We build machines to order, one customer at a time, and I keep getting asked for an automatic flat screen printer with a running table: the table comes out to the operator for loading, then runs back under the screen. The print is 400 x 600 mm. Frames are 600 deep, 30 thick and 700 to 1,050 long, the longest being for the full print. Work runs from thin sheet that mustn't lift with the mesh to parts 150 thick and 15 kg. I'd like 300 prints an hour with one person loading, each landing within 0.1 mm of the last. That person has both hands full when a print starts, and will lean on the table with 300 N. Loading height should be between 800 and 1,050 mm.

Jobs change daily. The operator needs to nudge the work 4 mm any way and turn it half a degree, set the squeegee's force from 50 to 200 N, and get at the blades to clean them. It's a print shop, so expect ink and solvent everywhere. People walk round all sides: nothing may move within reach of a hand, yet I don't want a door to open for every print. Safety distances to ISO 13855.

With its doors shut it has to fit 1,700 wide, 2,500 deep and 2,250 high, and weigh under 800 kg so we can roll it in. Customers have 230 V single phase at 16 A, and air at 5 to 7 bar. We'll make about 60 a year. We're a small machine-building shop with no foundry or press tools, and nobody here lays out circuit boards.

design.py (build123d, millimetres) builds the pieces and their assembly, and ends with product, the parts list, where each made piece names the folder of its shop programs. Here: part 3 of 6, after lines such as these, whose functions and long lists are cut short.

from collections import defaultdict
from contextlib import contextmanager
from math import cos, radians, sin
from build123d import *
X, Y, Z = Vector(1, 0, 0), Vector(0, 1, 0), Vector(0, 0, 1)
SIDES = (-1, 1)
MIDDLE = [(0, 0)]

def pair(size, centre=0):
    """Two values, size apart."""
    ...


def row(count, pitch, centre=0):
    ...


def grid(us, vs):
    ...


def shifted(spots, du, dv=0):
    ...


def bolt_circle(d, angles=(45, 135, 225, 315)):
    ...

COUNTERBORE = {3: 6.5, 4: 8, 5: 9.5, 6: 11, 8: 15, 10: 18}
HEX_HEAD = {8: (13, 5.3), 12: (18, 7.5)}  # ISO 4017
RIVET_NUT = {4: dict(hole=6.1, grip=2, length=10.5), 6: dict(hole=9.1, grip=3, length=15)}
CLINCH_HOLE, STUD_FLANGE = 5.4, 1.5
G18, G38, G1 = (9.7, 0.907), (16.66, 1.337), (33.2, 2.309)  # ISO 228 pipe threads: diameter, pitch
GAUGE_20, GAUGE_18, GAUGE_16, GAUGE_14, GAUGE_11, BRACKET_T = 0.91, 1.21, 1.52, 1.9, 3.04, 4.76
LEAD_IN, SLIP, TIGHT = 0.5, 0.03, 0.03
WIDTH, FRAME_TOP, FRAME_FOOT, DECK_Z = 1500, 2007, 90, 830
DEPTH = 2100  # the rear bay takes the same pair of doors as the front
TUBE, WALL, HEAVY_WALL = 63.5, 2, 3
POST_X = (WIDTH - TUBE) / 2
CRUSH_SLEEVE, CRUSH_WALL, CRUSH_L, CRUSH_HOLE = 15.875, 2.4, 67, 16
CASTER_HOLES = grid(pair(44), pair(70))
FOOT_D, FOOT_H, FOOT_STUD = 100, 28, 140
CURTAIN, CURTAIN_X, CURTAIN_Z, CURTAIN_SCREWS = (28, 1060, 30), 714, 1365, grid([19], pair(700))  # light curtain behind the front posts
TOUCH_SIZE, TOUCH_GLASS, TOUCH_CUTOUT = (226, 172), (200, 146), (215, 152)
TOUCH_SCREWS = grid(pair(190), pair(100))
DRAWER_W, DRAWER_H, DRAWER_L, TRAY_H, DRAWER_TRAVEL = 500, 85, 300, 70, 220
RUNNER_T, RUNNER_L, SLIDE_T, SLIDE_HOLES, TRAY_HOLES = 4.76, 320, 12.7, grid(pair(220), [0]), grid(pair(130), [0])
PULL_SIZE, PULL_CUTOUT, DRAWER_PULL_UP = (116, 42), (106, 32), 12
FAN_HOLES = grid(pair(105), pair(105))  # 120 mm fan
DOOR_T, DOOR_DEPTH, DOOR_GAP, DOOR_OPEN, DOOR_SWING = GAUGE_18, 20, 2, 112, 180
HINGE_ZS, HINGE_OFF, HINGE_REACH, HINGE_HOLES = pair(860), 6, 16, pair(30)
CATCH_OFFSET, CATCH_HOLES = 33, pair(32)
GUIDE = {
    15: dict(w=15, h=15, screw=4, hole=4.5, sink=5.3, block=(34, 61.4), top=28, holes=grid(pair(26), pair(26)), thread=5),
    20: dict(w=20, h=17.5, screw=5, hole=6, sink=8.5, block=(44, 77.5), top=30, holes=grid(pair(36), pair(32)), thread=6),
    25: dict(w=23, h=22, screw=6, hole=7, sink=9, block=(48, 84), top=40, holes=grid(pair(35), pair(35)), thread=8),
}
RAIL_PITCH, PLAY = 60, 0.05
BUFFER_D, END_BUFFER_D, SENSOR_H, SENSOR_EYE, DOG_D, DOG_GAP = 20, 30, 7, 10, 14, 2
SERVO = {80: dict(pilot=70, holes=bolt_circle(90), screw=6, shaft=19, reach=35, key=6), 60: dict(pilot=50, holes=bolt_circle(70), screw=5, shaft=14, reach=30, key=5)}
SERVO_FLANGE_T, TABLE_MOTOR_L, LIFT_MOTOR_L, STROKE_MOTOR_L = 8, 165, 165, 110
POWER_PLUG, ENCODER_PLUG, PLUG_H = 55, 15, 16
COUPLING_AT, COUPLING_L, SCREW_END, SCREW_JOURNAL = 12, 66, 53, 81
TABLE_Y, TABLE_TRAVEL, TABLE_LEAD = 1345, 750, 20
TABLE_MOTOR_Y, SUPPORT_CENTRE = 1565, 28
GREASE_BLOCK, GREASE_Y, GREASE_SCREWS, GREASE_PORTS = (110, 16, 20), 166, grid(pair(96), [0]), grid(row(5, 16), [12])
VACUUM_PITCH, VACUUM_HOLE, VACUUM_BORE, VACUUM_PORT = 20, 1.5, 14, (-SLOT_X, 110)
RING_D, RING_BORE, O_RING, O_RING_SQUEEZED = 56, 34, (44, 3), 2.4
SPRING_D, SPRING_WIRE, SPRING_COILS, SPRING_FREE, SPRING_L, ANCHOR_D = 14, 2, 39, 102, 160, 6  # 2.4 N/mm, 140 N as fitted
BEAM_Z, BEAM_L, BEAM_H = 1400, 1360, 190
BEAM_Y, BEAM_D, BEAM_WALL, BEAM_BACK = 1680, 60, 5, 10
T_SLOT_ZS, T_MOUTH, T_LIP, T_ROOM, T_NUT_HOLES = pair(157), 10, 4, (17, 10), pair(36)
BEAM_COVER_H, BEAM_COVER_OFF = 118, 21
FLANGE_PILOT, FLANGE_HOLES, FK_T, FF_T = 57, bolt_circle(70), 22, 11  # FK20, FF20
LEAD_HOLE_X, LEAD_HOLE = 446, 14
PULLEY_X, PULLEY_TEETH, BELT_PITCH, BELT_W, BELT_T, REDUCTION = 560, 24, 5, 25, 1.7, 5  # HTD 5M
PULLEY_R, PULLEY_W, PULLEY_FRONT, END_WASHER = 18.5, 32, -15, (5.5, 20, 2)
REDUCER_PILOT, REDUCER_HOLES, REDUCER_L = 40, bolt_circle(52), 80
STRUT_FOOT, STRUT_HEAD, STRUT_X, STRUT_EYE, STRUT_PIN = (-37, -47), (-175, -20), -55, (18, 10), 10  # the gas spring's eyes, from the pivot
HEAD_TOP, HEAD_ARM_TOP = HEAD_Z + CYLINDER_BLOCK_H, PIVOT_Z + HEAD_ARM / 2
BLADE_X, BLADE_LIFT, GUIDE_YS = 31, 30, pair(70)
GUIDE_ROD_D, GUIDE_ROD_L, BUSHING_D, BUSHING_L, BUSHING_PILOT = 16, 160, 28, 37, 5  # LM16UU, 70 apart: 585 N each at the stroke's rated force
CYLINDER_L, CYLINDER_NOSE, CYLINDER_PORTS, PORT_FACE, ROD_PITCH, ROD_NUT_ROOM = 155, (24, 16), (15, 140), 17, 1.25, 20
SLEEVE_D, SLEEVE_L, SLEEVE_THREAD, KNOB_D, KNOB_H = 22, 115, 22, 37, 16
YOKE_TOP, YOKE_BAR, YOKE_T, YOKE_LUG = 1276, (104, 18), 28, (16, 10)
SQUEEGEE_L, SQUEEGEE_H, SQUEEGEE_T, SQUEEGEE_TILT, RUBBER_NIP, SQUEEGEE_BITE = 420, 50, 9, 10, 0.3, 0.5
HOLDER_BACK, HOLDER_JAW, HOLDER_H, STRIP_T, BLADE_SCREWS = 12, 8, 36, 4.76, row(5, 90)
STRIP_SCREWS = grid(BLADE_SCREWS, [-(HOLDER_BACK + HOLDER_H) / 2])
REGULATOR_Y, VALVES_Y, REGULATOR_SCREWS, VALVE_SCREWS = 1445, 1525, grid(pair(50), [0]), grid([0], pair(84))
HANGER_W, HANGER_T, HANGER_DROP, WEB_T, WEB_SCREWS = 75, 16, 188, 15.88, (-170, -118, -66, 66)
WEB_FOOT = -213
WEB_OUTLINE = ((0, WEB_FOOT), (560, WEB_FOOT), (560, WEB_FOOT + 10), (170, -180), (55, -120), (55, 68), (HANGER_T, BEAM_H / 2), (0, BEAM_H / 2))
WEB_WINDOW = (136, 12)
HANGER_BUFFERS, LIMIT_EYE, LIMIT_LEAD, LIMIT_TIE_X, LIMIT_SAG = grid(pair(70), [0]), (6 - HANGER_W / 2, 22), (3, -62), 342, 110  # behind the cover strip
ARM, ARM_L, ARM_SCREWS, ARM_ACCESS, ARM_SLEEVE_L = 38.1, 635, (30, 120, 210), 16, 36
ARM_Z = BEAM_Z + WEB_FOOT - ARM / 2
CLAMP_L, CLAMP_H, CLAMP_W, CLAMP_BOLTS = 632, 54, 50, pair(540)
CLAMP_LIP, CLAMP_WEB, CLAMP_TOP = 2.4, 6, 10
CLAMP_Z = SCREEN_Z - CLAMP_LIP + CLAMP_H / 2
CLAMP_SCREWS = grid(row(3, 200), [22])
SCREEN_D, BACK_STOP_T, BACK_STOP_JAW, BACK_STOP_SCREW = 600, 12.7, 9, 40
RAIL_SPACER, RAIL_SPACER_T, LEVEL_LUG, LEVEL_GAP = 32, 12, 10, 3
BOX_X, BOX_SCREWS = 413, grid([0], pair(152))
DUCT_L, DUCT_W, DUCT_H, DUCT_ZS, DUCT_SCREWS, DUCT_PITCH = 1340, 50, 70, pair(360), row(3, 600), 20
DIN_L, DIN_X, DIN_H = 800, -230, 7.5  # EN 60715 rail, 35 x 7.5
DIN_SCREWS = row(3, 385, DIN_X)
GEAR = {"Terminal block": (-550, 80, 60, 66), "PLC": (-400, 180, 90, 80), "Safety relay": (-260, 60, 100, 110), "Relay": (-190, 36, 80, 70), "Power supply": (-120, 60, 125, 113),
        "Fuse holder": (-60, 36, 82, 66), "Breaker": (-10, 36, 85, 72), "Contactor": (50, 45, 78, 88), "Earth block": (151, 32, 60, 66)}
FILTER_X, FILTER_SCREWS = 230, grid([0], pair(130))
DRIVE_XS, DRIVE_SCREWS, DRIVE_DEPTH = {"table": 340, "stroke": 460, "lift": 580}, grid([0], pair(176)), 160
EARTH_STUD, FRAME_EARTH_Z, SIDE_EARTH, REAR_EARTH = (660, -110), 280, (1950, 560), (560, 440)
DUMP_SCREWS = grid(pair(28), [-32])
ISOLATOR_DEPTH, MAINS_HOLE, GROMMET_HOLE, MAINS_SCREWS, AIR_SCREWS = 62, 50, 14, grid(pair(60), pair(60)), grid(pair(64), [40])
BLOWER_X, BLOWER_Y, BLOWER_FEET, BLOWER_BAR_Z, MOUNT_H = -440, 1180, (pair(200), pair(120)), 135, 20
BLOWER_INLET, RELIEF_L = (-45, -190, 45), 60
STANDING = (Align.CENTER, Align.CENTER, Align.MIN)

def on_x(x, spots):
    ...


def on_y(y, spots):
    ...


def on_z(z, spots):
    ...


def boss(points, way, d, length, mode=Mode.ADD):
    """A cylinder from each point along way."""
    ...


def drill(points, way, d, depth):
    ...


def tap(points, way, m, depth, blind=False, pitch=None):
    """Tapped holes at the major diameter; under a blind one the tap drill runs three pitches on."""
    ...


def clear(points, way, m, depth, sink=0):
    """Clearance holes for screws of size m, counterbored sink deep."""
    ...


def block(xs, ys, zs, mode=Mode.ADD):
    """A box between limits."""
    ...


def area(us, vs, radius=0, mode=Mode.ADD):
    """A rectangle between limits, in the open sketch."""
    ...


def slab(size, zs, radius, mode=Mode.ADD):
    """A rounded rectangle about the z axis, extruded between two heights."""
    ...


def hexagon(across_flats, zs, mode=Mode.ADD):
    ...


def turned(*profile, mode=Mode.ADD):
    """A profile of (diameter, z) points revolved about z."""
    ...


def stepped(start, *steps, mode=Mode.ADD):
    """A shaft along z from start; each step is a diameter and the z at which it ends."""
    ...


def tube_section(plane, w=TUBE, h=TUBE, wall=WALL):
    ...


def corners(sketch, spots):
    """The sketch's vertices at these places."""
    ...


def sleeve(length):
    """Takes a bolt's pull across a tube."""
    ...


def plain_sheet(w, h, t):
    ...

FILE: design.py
# ---------------------------------------------------------------- screen holder


def make_hanger_plate():
    with BuildPart() as part:
        with BuildSketch():
            area(pair(HANGER_W), (-HANGER_DROP, BEAM_H / 2))
        extrude(amount=HANGER_T / 2, both=True)
        clear(on_z(-HANGER_T / 2, grid(T_NUT_HOLES, T_SLOT_ZS)), Z, 8, HANGER_T)
        tap(on_x(HANGER_W / 2, grid(WEB_SCREWS, [0])), -X, 6, 17, blind=True)
        tap(on_x(-HANGER_W / 2, HANGER_BUFFERS), X, 6, 12, blind=True)
        tap(on_z(-HANGER_T / 2, shifted([LIMIT_EYE], SENSOR_EYE)), Z, 3, HANGER_T)
        drill(on_z(-HANGER_T / 2, [LIMIT_LEAD]), Z, LEAD_HOLE, HANGER_T)
    return part.part


def make_hanger_web():
    """The cover strip runs through its window."""
    with BuildPart() as part:
        with BuildSketch() as outline:
            Polygon(*WEB_OUTLINE, align=None)
            fillet(corners(outline, WEB_OUTLINE[3:5]), 40)
            with Locations((BEAM_COVER_OFF + 1.5, 0)):
                SlotOverall(*WEB_WINDOW, rotation=90, mode=Mode.SUBTRACT)
        extrude(amount=WEB_T)
        clear(on_z(0, grid([HANGER_T / 2], WEB_SCREWS)), Z, 6, WEB_T)
        tap(on_y(WEB_FOOT, grid(ARM_SCREWS, [WEB_T / 2])), Y, 8, 19, blind=True)
    return part.part


def screen_arm(side):
    """The rail's bolts pass the outer wall in sleeves; the front hole is oversize, for levelling."""
    rear, front = (BEAM_Y - TABLE_Y + u for u in CLAMP_BOLTS)
    with BuildPart() as part:
        extrude(tube_section(Plane.YZ, ARM, ARM, HEAVY_WALL), ARM_L)
        clear(on_z(ARM / 2, grid(ARM_SCREWS, [0])), -Z, 8, HEAVY_WALL)
        drill(on_z(-ARM / 2, grid(ARM_SCREWS, [0])), Z, ARM_ACCESS, HEAVY_WALL)
        for x, m in ((rear, 8), (front, 10)):
            clear([(x, -side * ARM / 2, 0)], Y * side, m, HEAVY_WALL)
            drill([(x, side * ARM / 2, 0)], Y * -side, CRUSH_HOLE, HEAVY_WALL)
    return part.part


def make_left_screen_arm():
    return screen_arm(-1)


def make_right_screen_arm():
    return screen_arm(1)


def make_arm_sleeve():
    return sleeve(ARM_SLEEVE_L)


def make_rail_spacer():
    with BuildPart() as part:
        Box(RAIL_SPACER, RAIL_SPACER, RAIL_SPACER_T, align=STANDING)
        clear(on_z(0, MIDDLE), Z, 8, RAIL_SPACER_T)
    return part.part


def make_levelling_block():
    """Its lug reaches over the arm, with a jack screw that sets the screen's front edge."""
    lug = ARM / 2 + LEVEL_GAP
    with BuildPart() as part:
        block(pair(RAIL_SPACER), (-RAIL_SPACER / 2, lug), (0, RAIL_SPACER_T))
        block(pair(RAIL_SPACER), (lug, lug + LEVEL_LUG), (0, RAIL_SPACER_T + 30))
        clear(on_z(0, MIDDLE), Z, 8, RAIL_SPACER_T)
        tap([(0, lug, RAIL_SPACER_T + ARM / 2)], Y, 6, LEVEL_LUG)
    return part.part


def make_clamp_rail():
    """An extruded channel; the lip under the screen frame is thinner than the mesh's gap over the table."""
    with BuildPart() as part:
        with BuildSketch(Plane.YZ):
            area(pair(CLAMP_H), (0, CLAMP_W), 1)
            area((CLAMP_LIP - CLAMP_H / 2, CLAMP_H / 2 - CLAMP_TOP), (CLAMP_WEB, 2 * CLAMP_W), 3, Mode.SUBTRACT)
        extrude(amount=CLAMP_L / 2, both=True)
        clear(on_z(0, grid(CLAMP_BOLTS, [ARM_Z - CLAMP_Z])), Z, 8, CLAMP_WEB)
        tap(on_y(CLAMP_H / 2, CLAMP_SCREWS), -Y, 6, CLAMP_TOP)
    return part.part


def make_back_stop():  # rides on a clamp rail's top flange; the screen frame is pushed against its tongue
    top, spine = CLAMP_H / 2 + 0.3, CLAMP_W + BACK_STOP_JAW
    with BuildPart() as part:
        with BuildSketch():
            area((CLAMP_W / 2, spine), (-18, top + BACK_STOP_JAW), 3)
            area((0, CLAMP_W), (CLAMP_H / 2 - CLAMP_TOP, top), mode=Mode.SUBTRACT)
        extrude(amount=BACK_STOP_T)
        tap([(BACK_STOP_SCREW, top, BACK_STOP_T / 2)], Y, 5, BACK_STOP_JAW)
    return part.part


# ---------------------------------------------------------------- standard parts


def make_cap_screw(m, length):  # ISO 4762
    head, key = {3: (5.5, 2.5), 4: (7, 3), 5: (8.5, 4), 6: (10, 5), 8: (13, 6), 10: (16, 8), 12: (18, 10)}[m]
    with BuildPart() as part:
        stepped(-length, (m, 0), (head, m))
        hexagon(key, (m / 2, m), Mode.SUBTRACT)
    return part.part


def make_button_screw(m, length):  # ISO 7380
    head, key = {4: (7.6, 2.5), 5: (9.5, 3), 8: (14, 5)}[m]
    with BuildPart() as part:
        turned((0, -length), (m, -length), (m, 0), (head, 0), (head, 0.1 * m), (0.85 * m, 0.55 * m), (0, 0.55 * m))
        hexagon(key, (0.2 * m, m), Mode.SUBTRACT)
    return part.part


def make_countersunk_screw(m, length):  # ISO 10642
    with BuildPart() as part:
        turned((0, -length), (m, -length), (m, -0.62 * m), (2.24 * m, 0), (0, 0))
        hexagon(2.5, (-1.5, 0), Mode.SUBTRACT)
    return part.part


def make_hex_screw(m, length):  # ISO 4017
    with BuildPart() as part:
        boss(on_z(0, MIDDLE), -Z, m, length)
        hexagon(HEX_HEAD[m][0], (0, HEX_HEAD[m][1]))
    return part.part


def make_set_screw():  # ISO 4026
    with BuildPart() as part:
        boss(on_z(0, MIDDLE), -Z, 4, 8)
        hexagon(2, (-2.5, 0), Mode.SUBTRACT)
    return part.part


def make_nut(m, across_flats, height):
    with BuildPart() as part:
        hexagon(across_flats, (0, height))
        tap(on_z(0, MIDDLE), Z, m, height)
    return part.part


def make_washer(bore, outside, t):
    with BuildPart() as part:
        turned((bore, 0), (outside, 0), (outside, t), (bore, t))
    return part.part


def make_flange_nut():
    with BuildPart() as part:
        boss(on_z(0, MIDDLE), Z, 10, 1)
        hexagon(7, (1, 6))
        tap(on_z(0, MIDDLE), Z, 4, 6)
    return part.part


def make_clinch_nut():
    with BuildPart() as part:
        stepped(-0.9, (CLINCH_HOLE, 0), (7.9, 2))
        tap(on_z(-0.9, MIDDLE), Z, 4, 2.9)
    return part.part


def make_rivet_nut(m):
    """As set: its small head lies flush in the hole's chamfer, and its shank has bulged behind the wall."""
    d, grip, length = RIVET_NUT[m].values()
    with BuildPart() as part:
        turned((m, -length), (d, -length), (d, -grip - 1.5), (d + 2, -grip - 1.5), (d + 2, -grip), (d, -grip), (d, -LEAD_IN), (d + 2 * LEAD_IN, 0), (m, 0))
        drill(on_z(0, MIDDLE), -Z, m + 0.6, m)
    return part.part


def make_weld_stud():  # its wide flange is the lug's bare seat
    with BuildPart() as part:
        stepped(0, (13, STUD_FLANGE), (5, 10))
    return part.part


def make_dowel():  # ISO 2338
    with BuildPart() as part:
        Cylinder(5, 24, align=STANDING)
        chamfer(part.edges().filter_by(GeomType.CIRCLE), 1)
    return part.part


def make_e_clip():  # DIN 6799
    with BuildPart() as part:
        turned((6, 0), (12, 0), (12, 0.7), (6, 0.7))
        block((0, 6), pair(5.2), (0, 0.7), Mode.SUBTRACT)
    return part.part


def make_o_ring():
    with BuildPart() as part:
        Torus(sum(O_RING) / 2, O_RING[1] / 2)
    return part.part


def make_t_nut():
    with BuildPart() as part:
        block(pair(60), pair(T_ROOM[0] - 0.2), (-9, 0))
        block(pair(60), pair(T_MOUTH - 0.2), (0, T_LIP - 0.5))
        tap(on_z(-9, grid(T_NUT_HOLES, [0])), Z, 8, 9 + T_LIP)
    return part.part


def make_thumb_screw():  # DIN 653
    with BuildPart() as part:
        stepped(-12, (5, 0), (20, 4))
    return part.part


def make_spring_anchor():
    with BuildPart() as part:
        stepped(-10, (ANCHOR_D, 14.5), (4.5, 17.5), (ANCHOR_D, 24))
        hexagon(10, (0, 5))
    return part.part


def make_clamp_knob():
    with BuildPart() as part:
        turned((0, -35), (6, -35), (6, 0), (13, 0), (13, 3), (28, 9), (28, 16), (22, 19), (0, 19))
        drill(on_z(0, bolt_circle(33.6, range(0, 360, 60))), Z, 10, 19)
    return part.part


# ---------------------------------------------------------------- cabinet hardware


def make_foot():
    with BuildPart() as part:
        turned((0, 0), (FOOT_D, 0), (FOOT_D, 8), (FOOT_D - 14, 16), (34, FOOT_H), (16, FOOT_H), (16, FOOT_STUD), (0, FOOT_STUD))
        hexagon(24, (FOOT_H, FOOT_H + 12))
    return part.part


CASTER_AXLE = (20, -50)


def make_caster_fork():
    with BuildPart() as part:
        slab((60, 90), (-4, 0), 6)
        boss(on_z(-4, MIDDLE), -Z, 52, 12)
        with BuildSketch(Plane.XZ.offset(15), Plane.XZ.offset(-18)):
            Polygon((-18, -14), (12, -58), (28, -58), (28, -40), (18, -14), align=None)
        extrude(amount=3)
        boss(on_y(-21, [CASTER_AXLE]), Y, 10, 42)
        clear(on_z(0, CASTER_HOLES), -Z, 6, 4)
    return part.part


def make_caster_wheel():
    with BuildPart() as part:
        Cylinder(31.5, 29.6)
        fillet(part.edges().filter_by(GeomType.CIRCLE), 4)
        Hole(5.05)
    return part.part


def hinge_leaf(side):
    """A leaf about the pin's axis, y; the two leaves lie face to face at the door's full swing."""
    with BuildSketch(Plane.XZ) as section:
        area((side * DOOR_GAP / 2, side * 24), (0, HINGE_OFF))
        Circle(5.5)
    extrude(section.sketch, 25, both=True)


def make_post_leaf():
    with BuildPart() as part:
        hinge_leaf(-1)
        drill([(0, -8.05, 0)], Y, 11.4, 16.1)
        boss([(0, -9, 0)], Y, 5, 18)
        with Locations(Plane(origin=(-HINGE_REACH, 0, 0), x_dir=X, z_dir=-Z)), Locations(*grid([0], HINGE_HOLES)):
            CounterSinkHole(2.25, 4.48, counter_sink_angle=90)
    return part.part


def make_door_leaf():
    with BuildPart() as part:
        hinge_leaf(1)
        for s in SIDES:
            drill([(0, s * 8, 0)], Y * s, 11.4, 17)
        drill([(0, -8, 0)], Y, 5.1, 16)
        boss(on_z(HINGE_OFF, grid([HINGE_REACH], HINGE_HOLES)), Z, 5, 9)
    return part.part


def make_tube_plug():
    bore = ARM - 2 * HEAVY_WALL
    with BuildPart() as part:
        slab((ARM, ARM), (0, 6), 2 * HEAVY_WALL)
        fillet(part.edges().group_by(Axis.Z)[-1], 5)
        slab((bore, bore), (-14, 0), HEAVY_WALL)
    return part.part


def make_catch():
    with BuildPart() as part:
        slab((45, 18), (0, 4), 3)
        block(pair(20), pair(18), (4, 20))
        block(pair(20), (DOOR_T - TUBE / 2, 9), (20, 32))
        clear(on_z(0, grid(CATCH_HOLES, [0])), Z, 4, 4)
    return part.part

def make_pull():
    w, h = PULL_CUTOUT
    with BuildPart() as part:
        slab(PULL_SIZE, (0, 2.5), 4)
        slab((w - 0.2, h - 0.2), (-16, 0), 2)
        with BuildSketch(Plane.YZ):
            Polygon((-h / 2 - 0.5, -DOOR_T), (0.1 - h / 2, -6), (h / 2 - 0.1, -6), (h / 2 + 0.5, -DOOR_T), align=None)
        extrude(amount=10, both=True)
        slab((w - 3, h - 3), (-14.5, 0), 1)
        block(pair(w - 10), (1.5 - h / 2, h / 2 - 9), (0, 2.5), Mode.SUBTRACT)
    return part.part


def make_slide_track():
    front = -DRAWER_L / 2
    with BuildPart() as part:
        block((front, 3 - front), pair(45), (0, 10.5))
        block(pair(DRAWER_L), pair(40), (1.5, 8.5), Mode.SUBTRACT)
        block(pair(DRAWER_L), pair(26), (8.5, 10.5), Mode.SUBTRACT)
        block((front, front + 10), pair(16), (1.5, 6.5))
        clear(on_z(0, SLIDE_HOLES), Z, 4, 1.5)
    return part.part


def make_slide_bar():
    stop = 10 + DRAWER_TRAVEL - DRAWER_L / 2
    with BuildPart() as part:
        block(pair(DRAWER_L), pair(39.9), (1.55, 8.45))
        block(pair(DRAWER_L), pair(25), (8.45, SLIDE_T))
        block(pair(DRAWER_L), pair(18), (0, SLIDE_T - 3), Mode.SUBTRACT)
        block((stop, stop + 6), pair(18), (4.5, SLIDE_T))
        drill(on_z(0, SLIDE_HOLES), Z, 10, SLIDE_T)
        tap(on_z(0, TRAY_HOLES), Z, 4, SLIDE_T)
    return part.part


def make_touch_panel():
    w, h = TOUCH_CUTOUT
    with BuildPart() as part:
        slab(TOUCH_SIZE, (0, 6), 5)
        slab((w - 0.4, h - 0.4), (-34, 0), 2)
        block(pair(TOUCH_GLASS[0]), pair(TOUCH_GLASS[1]), (4, 6), Mode.SUBTRACT)
        tap(on_z(-34, TOUCH_SCREWS), Z, 4, 10)
    return part.part


def make_touch_glass():
    return plain_sheet(*TOUCH_GLASS, 1.5)


def make_panel_clamp():
    with BuildPart() as part:
        block((-8, 20), pair(16), (-38, -35))
        block((16, 20), pair(16), (-35, -GAUGE_16))
        clear(on_z(-38, MIDDLE), Z, 4, 3)
    return part.part


def make_stop_button():
    with BuildPart() as part:
        turned((0, -45), (20, -45), (20, -14), (22, -14), (22, 0), (30, 0), (30, 8), (20, 8), (20, 16), (44, 18), (44, 26), (30, 32), (0, 33))
    return part.part


def make_reset_button():
    with BuildPart() as part:
        stepped(-45, (20, -14), (22, 0), (32, 8), (23, 12))
    return part.part


def make_fan():
    with BuildPart() as part:
        slab((120, 120), (0, 38), 6)
        drill(on_z(0, MIDDLE), Z, 115, 38)
        boss(on_z(0, MIDDLE), Z, 48, 36)
        for turn in (0, 90):
            Box(118, 6, 4, rotation=(0, 0, turn), align=STANDING)
        with Locations(*[Rot(0, 0, turn) * Pos(37, 0, 21) for turn in range(0, 360, 72)]):
            Box(34, 30, 1.5, rotation=(40, 0, 0))
        tap(on_z(0, FAN_HOLES), Z, 4, 12)
    return part.part


def make_gland():
    with BuildPart() as part:
        stepped(-8, (12, 5.5), (16.7, 22))
        hexagon(15, (0, 3.5))
        drill(on_z(-8, MIDDLE), Z, 6, 30)
    return part.part


def make_grommet(bore, hole, wall):
    with BuildPart() as part:
        turned((bore, -wall - 3), (hole - 1, -wall - 3), (hole + 1.5, -wall), (hole, -wall), (hole, 0), (hole + 4, 0), (hole + 4, 2), (bore, 2))
    return part.part


def make_curtain():
    """Its brackets and its window face +x."""
    w, length, depth = CURTAIN
    with BuildPart() as part:
        Box(*CURTAIN, align=STANDING)
        fillet(part.edges().filter_by(Axis.Y).group_by(Axis.Z)[-1], 3)
        block(pair(2, w / 2), pair(length - 10), pair(14, depth / 2), Mode.SUBTRACT)
        for u, v in CURTAIN_SCREWS:
            block((0, u + 4.5), pair(30, v), (0, 2))
        clear(on_z(0, CURTAIN_SCREWS), Z, 4, 2)
    return part.part


TREADLE_PIN, TREADLE_SWING = (170, 28), 6


def make_pedal_base():
    with BuildPart() as part:
        with BuildSketch():
            area(pair(92), (0, 190), 10)
        extrude(amount=12)
        with BuildSketch(Plane.XZ.offset(-190)):
            area(pair(106), (0, 88), 14)
        extrude(amount=105)
        with BuildSketch(Plane.XZ.offset(-186)):
            area(pair(98), (12, 84), 10)
        extrude(amount=105, mode=Mode.SUBTRACT)
        boss(on_x(-51, [TREADLE_PIN]), X, 6, 102)
        block(pair(60), (176, 186), (12, TREADLE_PIN[1]))
    return part.part


def make_treadle():
    """Drawn about its pin; the heel rests on the base, and the toe meets it when pressed."""
    toe = (TREADLE_PIN[1] - 12) / sin(radians(TREADLE_SWING))
    with BuildPart() as part:
        with BuildSketch():
            area(pair(88), (-toe, 12), 10)
        extrude(amount=16)
        fillet(part.edges().group_by(Axis.Z)[-1], 5)
        boss([(-48.8, 0, 0)], X, 11, 97.6)
        drill([(-49, 0, 0)], X, 6.1, 98)
    return part.part


# ---------------------------------------------------------------- guides, screws, motors, belt


def make_guide_rail(size, length, screws):
    g = GUIDE[size]
    with BuildPart() as part:
        Box(length, g["w"], g["h"], align=STANDING)
        for s in SIDES:
            block(pair(length), pair(4, s * g["w"] / 2), (g["h"] - 9, g["h"] - 4), Mode.SUBTRACT)
        mouths = on_z(g["h"], grid(screws, [0]))
        drill(mouths, -Z, g["hole"], g["h"])
        drill(mouths, -Z, COUNTERBORE[g["screw"]], g["sink"])
    return part.part


def make_guide_block(size):
    g = GUIDE[size]
    w, length = g["block"]
    with BuildPart() as part:
        block(pair(length - 20), pair(w), (4.5, g["top"]))
        block(pair(length), pair(w - 1), (4.5, g["top"] - 1))
        block(pair(length), pair(g["w"] + 2 * PLAY), (0, g["h"] + PLAY), Mode.SUBTRACT)
        for s in SIDES:
            block(pair(length), pair(4 - 2 * PLAY, s * g["w"] / 2), (g["h"] - 9 + PLAY, g["h"] - 4 - PLAY))
        tap(on_z(g["top"], g["holes"]), -Z, g["screw"], g["thread"] + 1)
    return part.part


def make_buffer(d, m):
    with BuildPart() as part:
        stepped(-m - 3, (m, 0), (d, d))
        fillet(part.edges().sort_by(Axis.Z)[-1], 2)
    return part.part


def make_grease_block():
    with BuildPart() as part:
        Box(*GREASE_BLOCK, align=STANDING)
        boss(on_y(GREASE_BLOCK[1] / 2, GREASE_PORTS), Y, 6.5, 10)  # DIN 71412 nipples
        clear(on_z(0, GREASE_SCREWS), Z, 4, GREASE_BLOCK[2])
    return part.part


SENSOR_LEAD = Vector(-22, 0, 3.5)


def make_sensor():
    with BuildPart() as part:
        block((SENSOR_LEAD.X, 6), pair(12), (0, SENSOR_H))
        clear([(-SENSOR_EYE, 0, SENSOR_H)], -Z, 3, SENSOR_H, sink=3.5)
    return part.part


def key(d, w, zs, mode=Mode.ADD):
    """A DIN 6885 key on a shaft along z, or its keyway in a hub."""
    block((0, d / 2 + 0.4 * w + (0.2 if mode == Mode.SUBTRACT else 0)), pair(w), zs, mode)


def make_servo(size, length):
    """Flange face at z = 0; power and encoder plugs on its -y side."""
    s = SERVO[size]
    with BuildPart() as part:
        slab((size, size), (-length, 0), 5)
        with Locations(*on_z(-length, grid(pair(size), pair(size)))):
            Box(0.36 * size + 1, 0.36 * size + 1, length - SERVO_FLANGE_T, align=STANDING, mode=Mode.SUBTRACT)
        boss(on_z(0, MIDDLE), Z, s["pilot"] - 0.03, 3)
        for z in (-POWER_PLUG, ENCODER_PLUG - length):
            block(pair(24), (-size / 2 - PLUG_H, 0), pair(20, z))
        stepped(20 - length, (size / 2 + 0.6, -15), (s["shaft"] + 2 * PLAY, 3), mode=Mode.SUBTRACT)
        clear(on_z(0, s["holes"]), -Z, s["screw"], SERVO_FLANGE_T)
    return part.part


def make_rotor(size, length):
    s = SERVO[size]
    with BuildPart() as part:
        stepped(20 - length + PLAY, (size / 2, -15 - PLAY), (s["shaft"], s["reach"]))
        chamfer(part.edges().sort_by(Axis.Z)[-1], 0.5)
        key(s["shaft"], s["key"], (COUPLING_AT + 1, s["reach"] - 2))
    return part.part


def make_coupling(bore, key_w):
    half = COUPLING_L / 2
    with BuildPart() as part:
        stepped(0, (40, 26), (37, COUPLING_L - 26), (40, COUPLING_L))
        stepped(0, (SERVO[80]["shaft"], half), (bore, COUPLING_L), mode=Mode.SUBTRACT)
        key(SERVO[80]["shaft"], SERVO[80]["key"], (0, half), Mode.SUBTRACT)
        key(bore, key_w, (half, COUPLING_L), Mode.SUBTRACT)
        for zs in ((0, 20), (COUPLING_L - 20, COUPLING_L)):
            block((-20, 0), pair(1.5), zs, Mode.SUBTRACT)
            drill([(-14, 20, sum(zs) / 2)], -Y, 8, 13)
    return part.part


SCREW_KEY = (SCREW_END + 2, SCREW_END + 22)


def make_ball_screw(d, end, key_w, journal, thread):
    with BuildPart() as part:
        stepped(SCREW_END, (end, SCREW_JOURNAL), (journal, thread[0]), (d, thread[1]), (journal, thread[1] + 17))
        rims = part.edges().filter_by(GeomType.CIRCLE).sort_by(Axis.Z)
        chamfer([rims[0], rims[-1]], 0.5)
        block((end / 2 - 0.6 * key_w, end / 2), pair(key_w), SCREW_KEY, Mode.SUBTRACT)
    return part.part


def make_key(d, w):  # DIN 6885 B
    with BuildPart() as part:
        block((d / 2 - 0.6 * w, d / 2 + 0.4 * w), pair(w), SCREW_KEY)
    return part.part


NUT_FLANGE_T = 10


def make_ball_nut(bore, d, length, holes):
    """The face that bears on its housing lies at z = 0."""
    with BuildPart() as part:
        with BuildSketch():
            Circle(d / 2 + 11)
            Rectangle(2 * d, d + 8, mode=Mode.INTERSECT)
        extrude(amount=-NUT_FLANGE_T)
        boss(on_z(0, MIDDLE), Z, d - 0.04, length)
        drill(on_z(-NUT_FLANGE_T, MIDDLE), Z, bore + 2 * PLAY, length + NUT_FLANGE_T)
        clear(on_z(0, holes), -Z, 6, NUT_FLANGE_T)
    return part.part


def race(d, zs):
    """The room for a support unit's inner rings."""
    stepped(zs[0] - 40, (d + 9.1, zs[0] - PLAY), (d + 14.1, zs[1] + PLAY), (d + 9.1, zs[1] + 40), mode=Mode.SUBTRACT)


def make_inner_rings(d, zs, race_zs):
    with BuildPart() as part:
        stepped(zs[0], (d + 9, race_zs[0]), (d + 14, race_zs[1]), (d + 9, zs[1]))
        drill(on_z(zs[0], MIDDLE), Z, d, zs[1] - zs[0])
    return part.part


SUPPORT_SHOULDER = 3.5


def make_foot_support(length, holes, race_zs):
    with BuildPart() as part:
        block(pair(70), (-SUPPORT_CENTRE, 10), pair(length))
        block(pair(40), (10, 20), pair(length))
        race(15, race_zs)
        clear(on_y(10, holes), -Y, 6, 10 + SUPPORT_CENTRE, sink=10 - SUPPORT_SHOULDER)
    return part.part


def make_flange_support(flange_t, pilot_l, race_zs):
    with BuildPart() as part:
        slab((68, 68), (0, flange_t), 9)
        boss(on_z(0, MIDDLE), -Z, FLANGE_PILOT - 0.03, pilot_l)
        race(20, race_zs)
        clear(on_z(0, FLANGE_HOLES), Z, 6, flange_t)
    return part.part


REDUCER_SHAFT, REDUCER_CLAMP = 35, (-10.5, 30, 14 - REDUCER_L)


def make_reducer():
    with BuildPart() as part:
        stepped(-REDUCER_L, (60, 0), (REDUCER_PILOT - 0.1, 3))
        slab((60, 60), (-REDUCER_L, 25 - REDUCER_L), 4)
        stepped(-REDUCER_L, (SERVO[60]["pilot"], 4 - REDUCER_L), (26.1, -50), (34.1, -42), (20.1, -30), (44.1, -16), (17.1, 3), mode=Mode.SUBTRACT)
        tap(on_z(0, REDUCER_HOLES), -Z, 5, 12)
        tap(on_z(-REDUCER_L, SERVO[60]["holes"]), Z, 5, 12)
        drill([REDUCER_CLAMP], -Y, 8, 27)
    return part.part


def make_reducer_input():
    with BuildPart() as part:
        stepped(6 - REDUCER_L, (26, -50 + PLAY), (34, -42 - PLAY), (20, -30.5))
        drill(on_z(-REDUCER_L, MIDDLE), Z, SERVO[60]["shaft"], 32)
        key(SERVO[60]["shaft"], SERVO[60]["key"], (-REDUCER_L, 32 - REDUCER_L), Mode.SUBTRACT)
        block((-13, 0), pair(1.5), (-REDUCER_L, 24 - REDUCER_L), Mode.SUBTRACT)
        drill([REDUCER_CLAMP], -Y, 6, 27)
    return part.part


def make_reducer_output():
    with BuildPart() as part:
        stepped(-30 + PLAY, (44, -16 - PLAY), (17, 5), (14, REDUCER_SHAFT))
        key(14, 5, (8, REDUCER_SHAFT - 2))
        tap(on_z(REDUCER_SHAFT, MIDDLE), -Z, 5, 16)
    return part.part


def pulley_body():
    """Flanged and toothed, from z = 0 down."""
    with BuildSketch() as teeth:
        Circle(PULLEY_R)
        with PolarLocations(PULLEY_R - 0.6, PULLEY_TEETH):
            Circle(1.6, mode=Mode.SUBTRACT)
    extrude(teeth.sketch, -PULLEY_W)
    boss([(0, 0, 0), (0, 0, 2.5 - PULLEY_W)], -Z, 42, 2.5)


def make_drive_pulley():
    length = BEAM_D + PULLEY_FRONT - 5
    with BuildPart() as part:
        pulley_body()
        boss(on_z(0, MIDDLE), -Z, 26, length)
        drill(on_z(0, MIDDLE), -Z, 14, length)
        key(14, 5, (-length, 0), Mode.SUBTRACT)
    return part.part


def make_idler_pulley():
    with BuildPart() as part:
        pulley_body()
        stepped(-PULLEY_W, (17.1, 3 - PULLEY_W - PLAY), (22.1, PLAY - 3), (17.1, 0), mode=Mode.SUBTRACT)
        drill([(0, 0, 0), (0, 0, 1 - PULLEY_W)], -Z, 28, 1)
    return part.part


def make_idler_bearing():
    with BuildPart() as part:
        stepped(-PULLEY_W, (17, 3 - PULLEY_W), (22, -3), (17, 0))
        drill(on_z(0, MIDDLE), -Z, 12, PULLEY_W)
    return part.part


def make_belt():  # open-ended, with both ends in the clamp; drawn closed and without teeth
    with BuildPart() as part:
        with BuildSketch():
            SlotCenterToCenter(2 * PULLEY_X, 2 * (PULLEY_R + BELT_T))
            SlotCenterToCenter(2 * PULLEY_X, 2 * PULLEY_R, mode=Mode.SUBTRACT)
        extrude(amount=BELT_W / 2, both=True)
    return part.part


def make_chain_run(size, length, screws):
    """The links of an energy chain that never bend, along z from its end bracket."""
    h, w, pitch = size
    wall = h // 6
    with BuildPart() as part:
        block(pair(h), pair(w), (0, length))
        block(pair(h - 2 * wall), pair(w - 4 * wall), (0, length), Mode.SUBTRACT)
        seams = range(pitch, int(length) - pitch // 2, pitch)
        with Locations(*[(0, 0, z + pitch / 8) for z in seams]):
            Box(h, w - 4 * wall, pitch / 2, mode=Mode.SUBTRACT)
        with Locations(*[(0, s * w / 2, z) for z in seams for s in SIDES]):
            Box(h, 2, 1.5, mode=Mode.SUBTRACT)
        for s in SIDES:
            drill([(0, s * w / 2, z - h / 2) for z in seams], Y * -s, h / 3, 1)
        clear([(-h / 2, v, u) for u, v in screws], X, 4, wall)
        drill([(h / 2, v, u) for u, v in screws], -X, 9, wall)
    return part.part


# ---------------------------------------------------------------- air and vacuum

PISTON, CYLINDER_BORE, CYLINDER_D = (58, 78), 32, 38
ROD_END, ROD_TAIL = YOKE_TOP - HEAD_TOP - 14, CYLINDER_L + SLEEVE_L + KNOB_H


def make_cylinder():
    with BuildPart() as part:
        stepped(-CYLINDER_NOSE[1], (CYLINDER_NOSE[0], 0), (CYLINDER_D, CYLINDER_L))
        drill(on_y(PORT_FACE, grid([0], CYLINDER_PORTS)), Y, 20, 3)
        stepped(-CYLINDER_NOSE[1], (12.1, PISTON[0] - 10), (CYLINDER_BORE, PISTON[1] + BLADE_LIFT), (12.1, CYLINDER_L), mode=Mode.SUBTRACT)
        tap(on_y(PORT_FACE, grid([0], CYLINDER_PORTS)), -Y, G18[0], 9)
    return part.part


def make_piston_rod():
    with BuildPart() as part:
        stepped(ROD_END, (10, ROD_END + 24), (12, PISTON[0]), (CYLINDER_BORE - 0.1, PISTON[1]), (12, ROD_TAIL - 65), (10, ROD_TAIL))
    return part.part


THROTTLE_OUT = Vector(20, 0, 12)


def make_throttle():
    with BuildPart() as part:
        stepped(-7, (G18[0], 0), (14, 20), (5, 26), (9, 31))
        boss([(0, 0, THROTTLE_OUT.Z)], X, 11, THROTTLE_OUT.X)
    return part.part


SWITCH_LEAD = Vector(0, -24, 14)


def make_cylinder_switch():
    with BuildPart() as part:
        Cylinder(CYLINDER_D / 2 + 0.8, 9)
        block(pair(10), (-28, -15), pair(2 * SWITCH_LEAD.Z))
        Hole(CYLINDER_D / 2)
    return part.part


def make_guide_rod():
    with BuildPart() as part:
        Cylinder(GUIDE_ROD_D / 2, GUIDE_ROD_L, align=STANDING)
        chamfer(part.edges().filter_by(GeomType.CIRCLE), 0.5)
    return part.part


# The gas spring as fitted, along z from its rod's eye; it can close 5 further
STRUT_L, STRUT_STROKE, STRUT_MOUTH = (Vector(STRUT_HEAD) - Vector(STRUT_FOOT)).length, 50, 22
STRUT_PISTON = STRUT_MOUTH + 20 + STRUT_STROKE - 5


def strut_eye(z):
    side = [(-STRUT_EYE[1] / 2, 0, z)]
    boss(side, X, *STRUT_EYE)
    drill(side, X, STRUT_PIN, STRUT_EYE[1])


def make_gas_spring():
    with BuildPart() as part:
        stepped(STRUT_MOUTH, (19, STRUT_L - 16), (8, STRUT_L))
        stepped(STRUT_MOUTH, (8.1, STRUT_MOUTH + 20), (16.1, STRUT_PISTON + 15), mode=Mode.SUBTRACT)
        strut_eye(STRUT_L)
    return part.part


def make_gas_spring_rod():
    with BuildPart() as part:
        stepped(0, (8, STRUT_PISTON), (16, STRUT_PISTON + 10))
        strut_eye(0)
    return part.part


def make_squeegee():
    with BuildPart() as part:
        block(pair(SQUEEGEE_T), pair(SQUEEGEE_L), (-SQUEEGEE_H, 0))
        clear(on_x(-SQUEEGEE_T / 2, shifted(STRIP_SCREWS, 0, HOLDER_BACK)), X, 5, SQUEEGEE_T)
    return part.part


REGULATOR_PORT, VALVES = Vector(18, 0, 35), (56, 68, 60)


def make_regulator():
    with BuildPart() as part:
        slab((60, 30), (0, 4), 3)
        slab((2 * REGULATOR_PORT.X, 36), (4, 60), 3)
        stepped(60, (26, 78), (8, 84), (24, 95))
        boss([(0, -18, 40)], -Y, 30, 14)
        clear(on_z(0, REGULATOR_SCREWS), Z, 4, 4)
    return part.part


def make_valve_island():
    with BuildPart() as part:
        slab((40, 96), (0, 4), 3)
        Box(*VALVES, align=STANDING)
        block(pair(2), pair(VALVES[1]), (40, VALVES[2]), Mode.SUBTRACT)
        clear(on_z(0, VALVE_SCREWS), Z, 4, 4)
    return part.part


AIR_OUT = Vector(24, 0, 30)


def make_air_unit():
    with BuildPart() as part:
        block(pair(80), (0, 50), (0, 2))
        block(pair(2 * AIR_OUT.X), pair(40), (0, 54))
        boss([(0, -20, AIR_OUT.Z)], -Y, 40, 90)
        boss([(0, 20, AIR_OUT.Z)], Y, 34, 55)
        boss([(0, 0, 54)], Z, 38, 18)
        boss([(-AIR_OUT.X, 0, AIR_OUT.Z)], -X, 13, 30)
        clear(on_z(0, AIR_SCREWS), Z, 4, 2)
    return part.part


DUMP_W, DUMP_COIL = 40, Vector(0, 75, AIR_OUT.Z)


def make_dump_valve():
    """Shuts off the air and vents both cylinders whenever its coil is dead."""
    with BuildPart() as part:
        block(pair(DUMP_W), (-40, 0), (0, 2))
        Box(DUMP_W, DUMP_W, 50, align=STANDING)
        boss([DUMP_COIL], -Y, 30, DUMP_COIL.Y)
        boss([(0, 0, AIR_OUT.Z)], -Y, 16, 50)
        clear(on_z(0, DUMP_SCREWS), Z, 4, 2)
    return part.part


BLOWER_BOX = Vector(35, -60, 225)


def make_blower():
    x, y, z = BLOWER_INLET
    with BuildPart() as part:
        slab((230, 150), (0, 4), 8)
        block(pair(130), (-70, 60), (4, z))
        boss([(0, -10, 135)], Y, 240, 54)
        boss([(0, 44, 135)], Y, 160, 30)
        boss([(0, -10, 140)], -Y, 125, 160)
        boss(on_y(y, grid(pair(2 * x), [z])), Y, 66, -y)
        block(pair(2 * BLOWER_BOX.X), pair(80, BLOWER_BOX.Y), (190, 245))
        tap(on_y(y, grid(pair(2 * x), [z])), Y, G1[0], 20)
        clear(on_z(0, grid(*BLOWER_FEET)), Z, 6, 4)
    return part.part


def make_rubber_mount():
    with BuildPart() as part:
        stepped(-15, (6, 0), (25, MOUNT_H), (6, MOUNT_H + 15))
    return part.part


def make_relief_valve():
    """Lets cooling air into the blower while the table is covered or shut off."""
    with BuildPart() as part:
        stepped(-14, (G1[0], 0), (42, RELIEF_L))
        boss([(0, 0, 22)], Y, 36, 95)
        drill(on_z(-14, MIDDLE), Z, 24, RELIEF_L)
        tap(on_z(RELIEF_L, MIDDLE), -Z, G1[0], 17)
    return part.part


VALVE_BARB, VALVE_COIL = Vector(0, 65, 45), Vector(0, 0, 130)


def make_vacuum_valve():
    with BuildPart() as part:
        stepped(-14, (G1[0], 0), (42, VALVE_COIL.Z))
        block(pair(64), pair(64), (12, 78))
        boss([VALVE_BARB], -Y, 19, 40)
        drill([VALVE_BARB], -Y, VACUUM_BORE, VALVE_BARB.Y)
        drill(on_z(-14, MIDDLE), Z, 24, 72)
    return part.part


ELBOW_BARB = Vector(40, 0, 18)


def make_hose_elbow():
    with BuildPart() as part:
        stepped(-10, (G38[0], 0), (24, 30))
        boss([ELBOW_BARB], -X, 19, ELBOW_BARB.X)
        drill(on_z(-10, MIDDLE), Z, 13, 37)
        drill([ELBOW_BARB], -X, 12.5, ELBOW_BARB.X)
    return part.part


TAIL_L = 45


def make_hose_tail():
    with BuildPart() as part:
        stepped(-14, (G1[0], 0), (25, TAIL_L))
        hexagon(36, (0, 10))
        drill(on_z(-14, MIDDLE), Z, 20, TAIL_L + 14)
    return part.part


# ---------------------------------------------------------------- switchgear


def make_din_rail():
    with BuildPart() as part:
        block(pair(DIN_L), pair(27), (0, DIN_H))
        block(pair(DIN_L), pair(35), (DIN_H - 1, DIN_H))
        block(pair(DIN_L), pair(25), (1, DIN_H), Mode.SUBTRACT)
        clear(on_z(0, shifted(grid(DIN_SCREWS, [0]), -DIN_X)), Z, 4, 1)
    return part.part


def make_gear(name):
    """A case that clips over the rail, with a row of screw terminals above and below."""
    _, w, h, depth = GEAR[name]
    with BuildPart() as part:
        block(pair(w), pair(h), (3, depth))
        block(pair(w), pair(h - 34), (depth, depth + 12))
        block(pair(w), pair(35), (DIN_H - 1, DIN_H), Mode.SUBTRACT)
        block(pair(w), pair(34), (3, DIN_H), Mode.SUBTRACT)
        drill(on_z(depth, grid(row(w // 12, 12), pair(h - 16))), -Z, 6, 4)
    return part.part


def make_duct():
    with BuildPart() as part:
        Box(DUCT_L, DUCT_W, DUCT_H, align=STANDING)
        block(pair(DUCT_L), pair(DUCT_W - 3), (2, DUCT_H), Mode.SUBTRACT)
        with Locations(*on_z(10, grid(row(65, DUCT_PITCH), [0]))):
            Box(10, DUCT_W, DUCT_H, align=STANDING, mode=Mode.SUBTRACT)
        clear(on_z(0, grid(DUCT_SCREWS, [0])), Z, 4, 2)
    return part.part


def make_duct_lid():
    with BuildPart() as part:
        block(pair(DUCT_L), pair(DUCT_W + 3), (-5, 1.5))
        block(pair(DUCT_L), pair(DUCT_W), (-5, 0), Mode.SUBTRACT)
    return part.part


FILTER_H, DRIVE_H, DRIVE_PLUGS = 110, 160, {"power": -50, "encoder": 10}


def make_line_filter():
    with BuildPart() as part:
        slab((40, 144), (0, 2), 4)
        slab((60, FILTER_H), (0, 66), 3)
        clear(on_z(0, FILTER_SCREWS), Z, 4, 2)
    return part.part


def make_servo_drive():
    with BuildPart() as part:
        slab((60, 190), (0, 2), 3)
        Box(70, DRIVE_H, DRIVE_DEPTH, align=STANDING)
        with Locations(*on_x(35, grid([0], row(8, 10, 110)))):
            Box(24, DRIVE_H, 6, mode=Mode.SUBTRACT)
        for v in DRIVE_PLUGS.values():
            block(pair(18), pair(36, v), (DRIVE_DEPTH, DRIVE_DEPTH + PLUG_H))
        block(pair(40), (52, 70), (DRIVE_DEPTH - 1, DRIVE_DEPTH), Mode.SUBTRACT)
        clear(on_z(0, DRIVE_SCREWS), Z, 4, 2)
    return part.part


def make_isolator():
    with BuildPart() as part:
        slab((75, 75), (0, 4), 6)
        boss(on_z(0, MIDDLE), -Z, MAINS_HOLE - 1, ISOLATOR_DEPTH)
        stepped(-30, (14.1, -20), (8.1, 4), mode=Mode.SUBTRACT)
        clear(on_z(0, MAINS_SCREWS), Z, 4, 4)
    return part.part


def make_isolator_handle():
    with BuildPart() as part:
        stepped(-30 + PLAY, (14, -20 - PLAY), (8, 4 + PLAY), (50, 17))
        block(pair(12), pair(56), (17, 34))
    return part.part


def make_mains_inlet():  # IEC 60309, 16 A, 2P + E
    with BuildPart() as part:
        slab((75, 75), (0, 4), 6)
        stepped(-30, (MAINS_HOLE - 1, 0), (52, 50))
        drill(on_z(50, MIDDLE), -Z, 44, 37)
        boss(on_z(13, bolt_circle(17.5, (30, 150, 270))), Z, 5, 28)
        clear(on_z(0, MAINS_SCREWS), Z, 4, 4)
    return part.part


SENSOR_BOX = (30, 130, 30)


def make_sensor_box():
    with BuildPart() as part:
        slab((SENSOR_BOX[0], 166), (0, 4), 4)
        Box(*SENSOR_BOX, align=STANDING)
        boss(on_z(SENSOR_BOX[2], grid([0], row(4, 28))), Z, 14, 6)
        clear(on_z(0, BOX_SCREWS), Z, 4, 4)
    return part.part


LUG_WIRE = Vector(20, 0, 3.5)


def make_earth_lug():
    with BuildPart() as part:
        turned((5.3, 0), (11, 0), (11, 1), (5.3, 1))
        block((4, 20), pair(5), (0, 1))
        block((12, 20), pair(5), (1, 6))
    return part.part


# ---------------------------------------------------------------- where each copy goes, in the order of assembly

# Every cap screw in a tapped hole is set with medium thread locker, and every pipe thread with sealant

places, bodies, joins, benches = defaultdict(list), defaultdict(list), [], [[]]
joints, stops, loops, couples, springs = [], [], [], [], []
WORLD = Location()
OVER_CONSOLE, OUT_LEFT = (Z * 110, -Y * 2200), -X * 1100


def frame_at(origin, x_dir=X, z_dir=Z):
    return Plane(origin, x_dir=x_dir, z_dir=z_dir).location


def facing_front(x, y, z):
    return frame_at((x, y, z), X, -Y)


def facing_rear(x, y, z):
    return frame_at((x, y, z), -X, Y)


def facing_right(x, y, z):
    return frame_at((x, y, z), Y, X)


def spot(frame, *local):
    return (frame * Pos(*local)).position


def heading(frame, way):
    return spot(frame, way) - frame.position


def xyz(v):
    return [round(c, 4) for c in v]


def way_in(way):
    """From its place outward: one move, several moves, or a word for what has no way in."""
    if isinstance(way, str):
        return {"in_place": way}
    if isinstance(way, list):
        return {"path": [xyz(move) for move in way]}
    return {"from": xyz(way.normalized()), "travel": round(way.length, 1)}


def put_unit(parts, way):
    """One step of the order; each part is a piece, its body and its place. Gives the copies' names."""
    names = []
    for piece, body, place in parts:
        places[piece].append(place)
        names.append(f"{piece}-{len(places[piece])}")
        bodies[body].append(names[-1])
    benches[-1].append({"put": names, **(way_in(way) if benches[-1] else {})})
    return names


def put_all(piece, body, spots, way):
    return put_unit([(piece, body, place) for place in spots], way)


def put(piece, body, place, way=Z * 100):
    return put_all(piece, body, [place], way)[0]


@contextmanager
def aside(name, way):
    """What is put inside is built on a bench of its own, then brought in as one."""
    benches.append([])
    yield
    steps = benches.pop()
    benches[-1] += [{"group": name, "steps": steps}, {"put": ["@" + name], **way_in(way)}]


def fasten(piece, body, frame, points, way, *way_out):
    """Screws, nuts or washers at points of a frame, driven along way; way_out leads on from where they come free."""
    size = piece.split()[-1].partition("x")[2]
    free = heading(frame, -way) * (float(size or 25) + 5)
    return put_all(piece, body, [frame * Plane(p, z_dir=-way).location for p in points], [free, *way_out] if way_out else free)


def join(how, copy, *others):
    joins.extend([copy, other, how] for other in others)
    return copy


def weld(piece, place, way, *to, body="frame"):
    """MIG fillets on tubes and plates, TIG stitches on sheets."""
    return join("weld", put(piece, body, place, way), *to)


def weld_stud(place, host, *way_out):
    """An earth stud, masked for coating."""
    weld("Weld stud", place, [heading(place, Z) * 30, *way_out], host)


def fit_lug(stud, *way_out):
    put("Earth lug", "frame", stud * Pos(0, 0, STUD_FLANGE), [heading(stud, Z) * 30, *way_out])
    fasten("Lock nut M5", "frame", stud, on_z(STUD_FLANGE + 1, MIDDLE), -Z, *way_out)


def joint(name, kind, on, at, axis, span=None, **words):
    """Each joint moves the body of its own name."""
    joints.append({"name": name, "type": kind, "on": on, "moves": name, "at": xyz(at), "axis": xyz(axis), **({"range": span} if span else {}), **words})


def stop(name, at, *between):
    stops.append({"joint": name, "at": at, "between": between})


# Earth studs: the frame's own, and for each side the two ends of the straps from the rear post to the side and the rear sheet
FRAME_EARTH = frame_at((POST_X, DEPTH - TUBE, FRAME_EARTH_Z), Z, -Y)
POST_EARTHS = {s: [frame_at((s * POST_X, DEPTH - TUBE, z), -Z, -Y) for _, z in (SIDE_EARTH, REAR_EARTH)] for s in SIDES}
SHEET_EARTHS = {s: [frame_at((s * WIDTH / 2, *SIDE_EARTH), -Z, X * -s), frame_at((s * REAR_EARTH[0], DEPTH, REAR_EARTH[1]), -Z, -Y)] for s in SIDES}
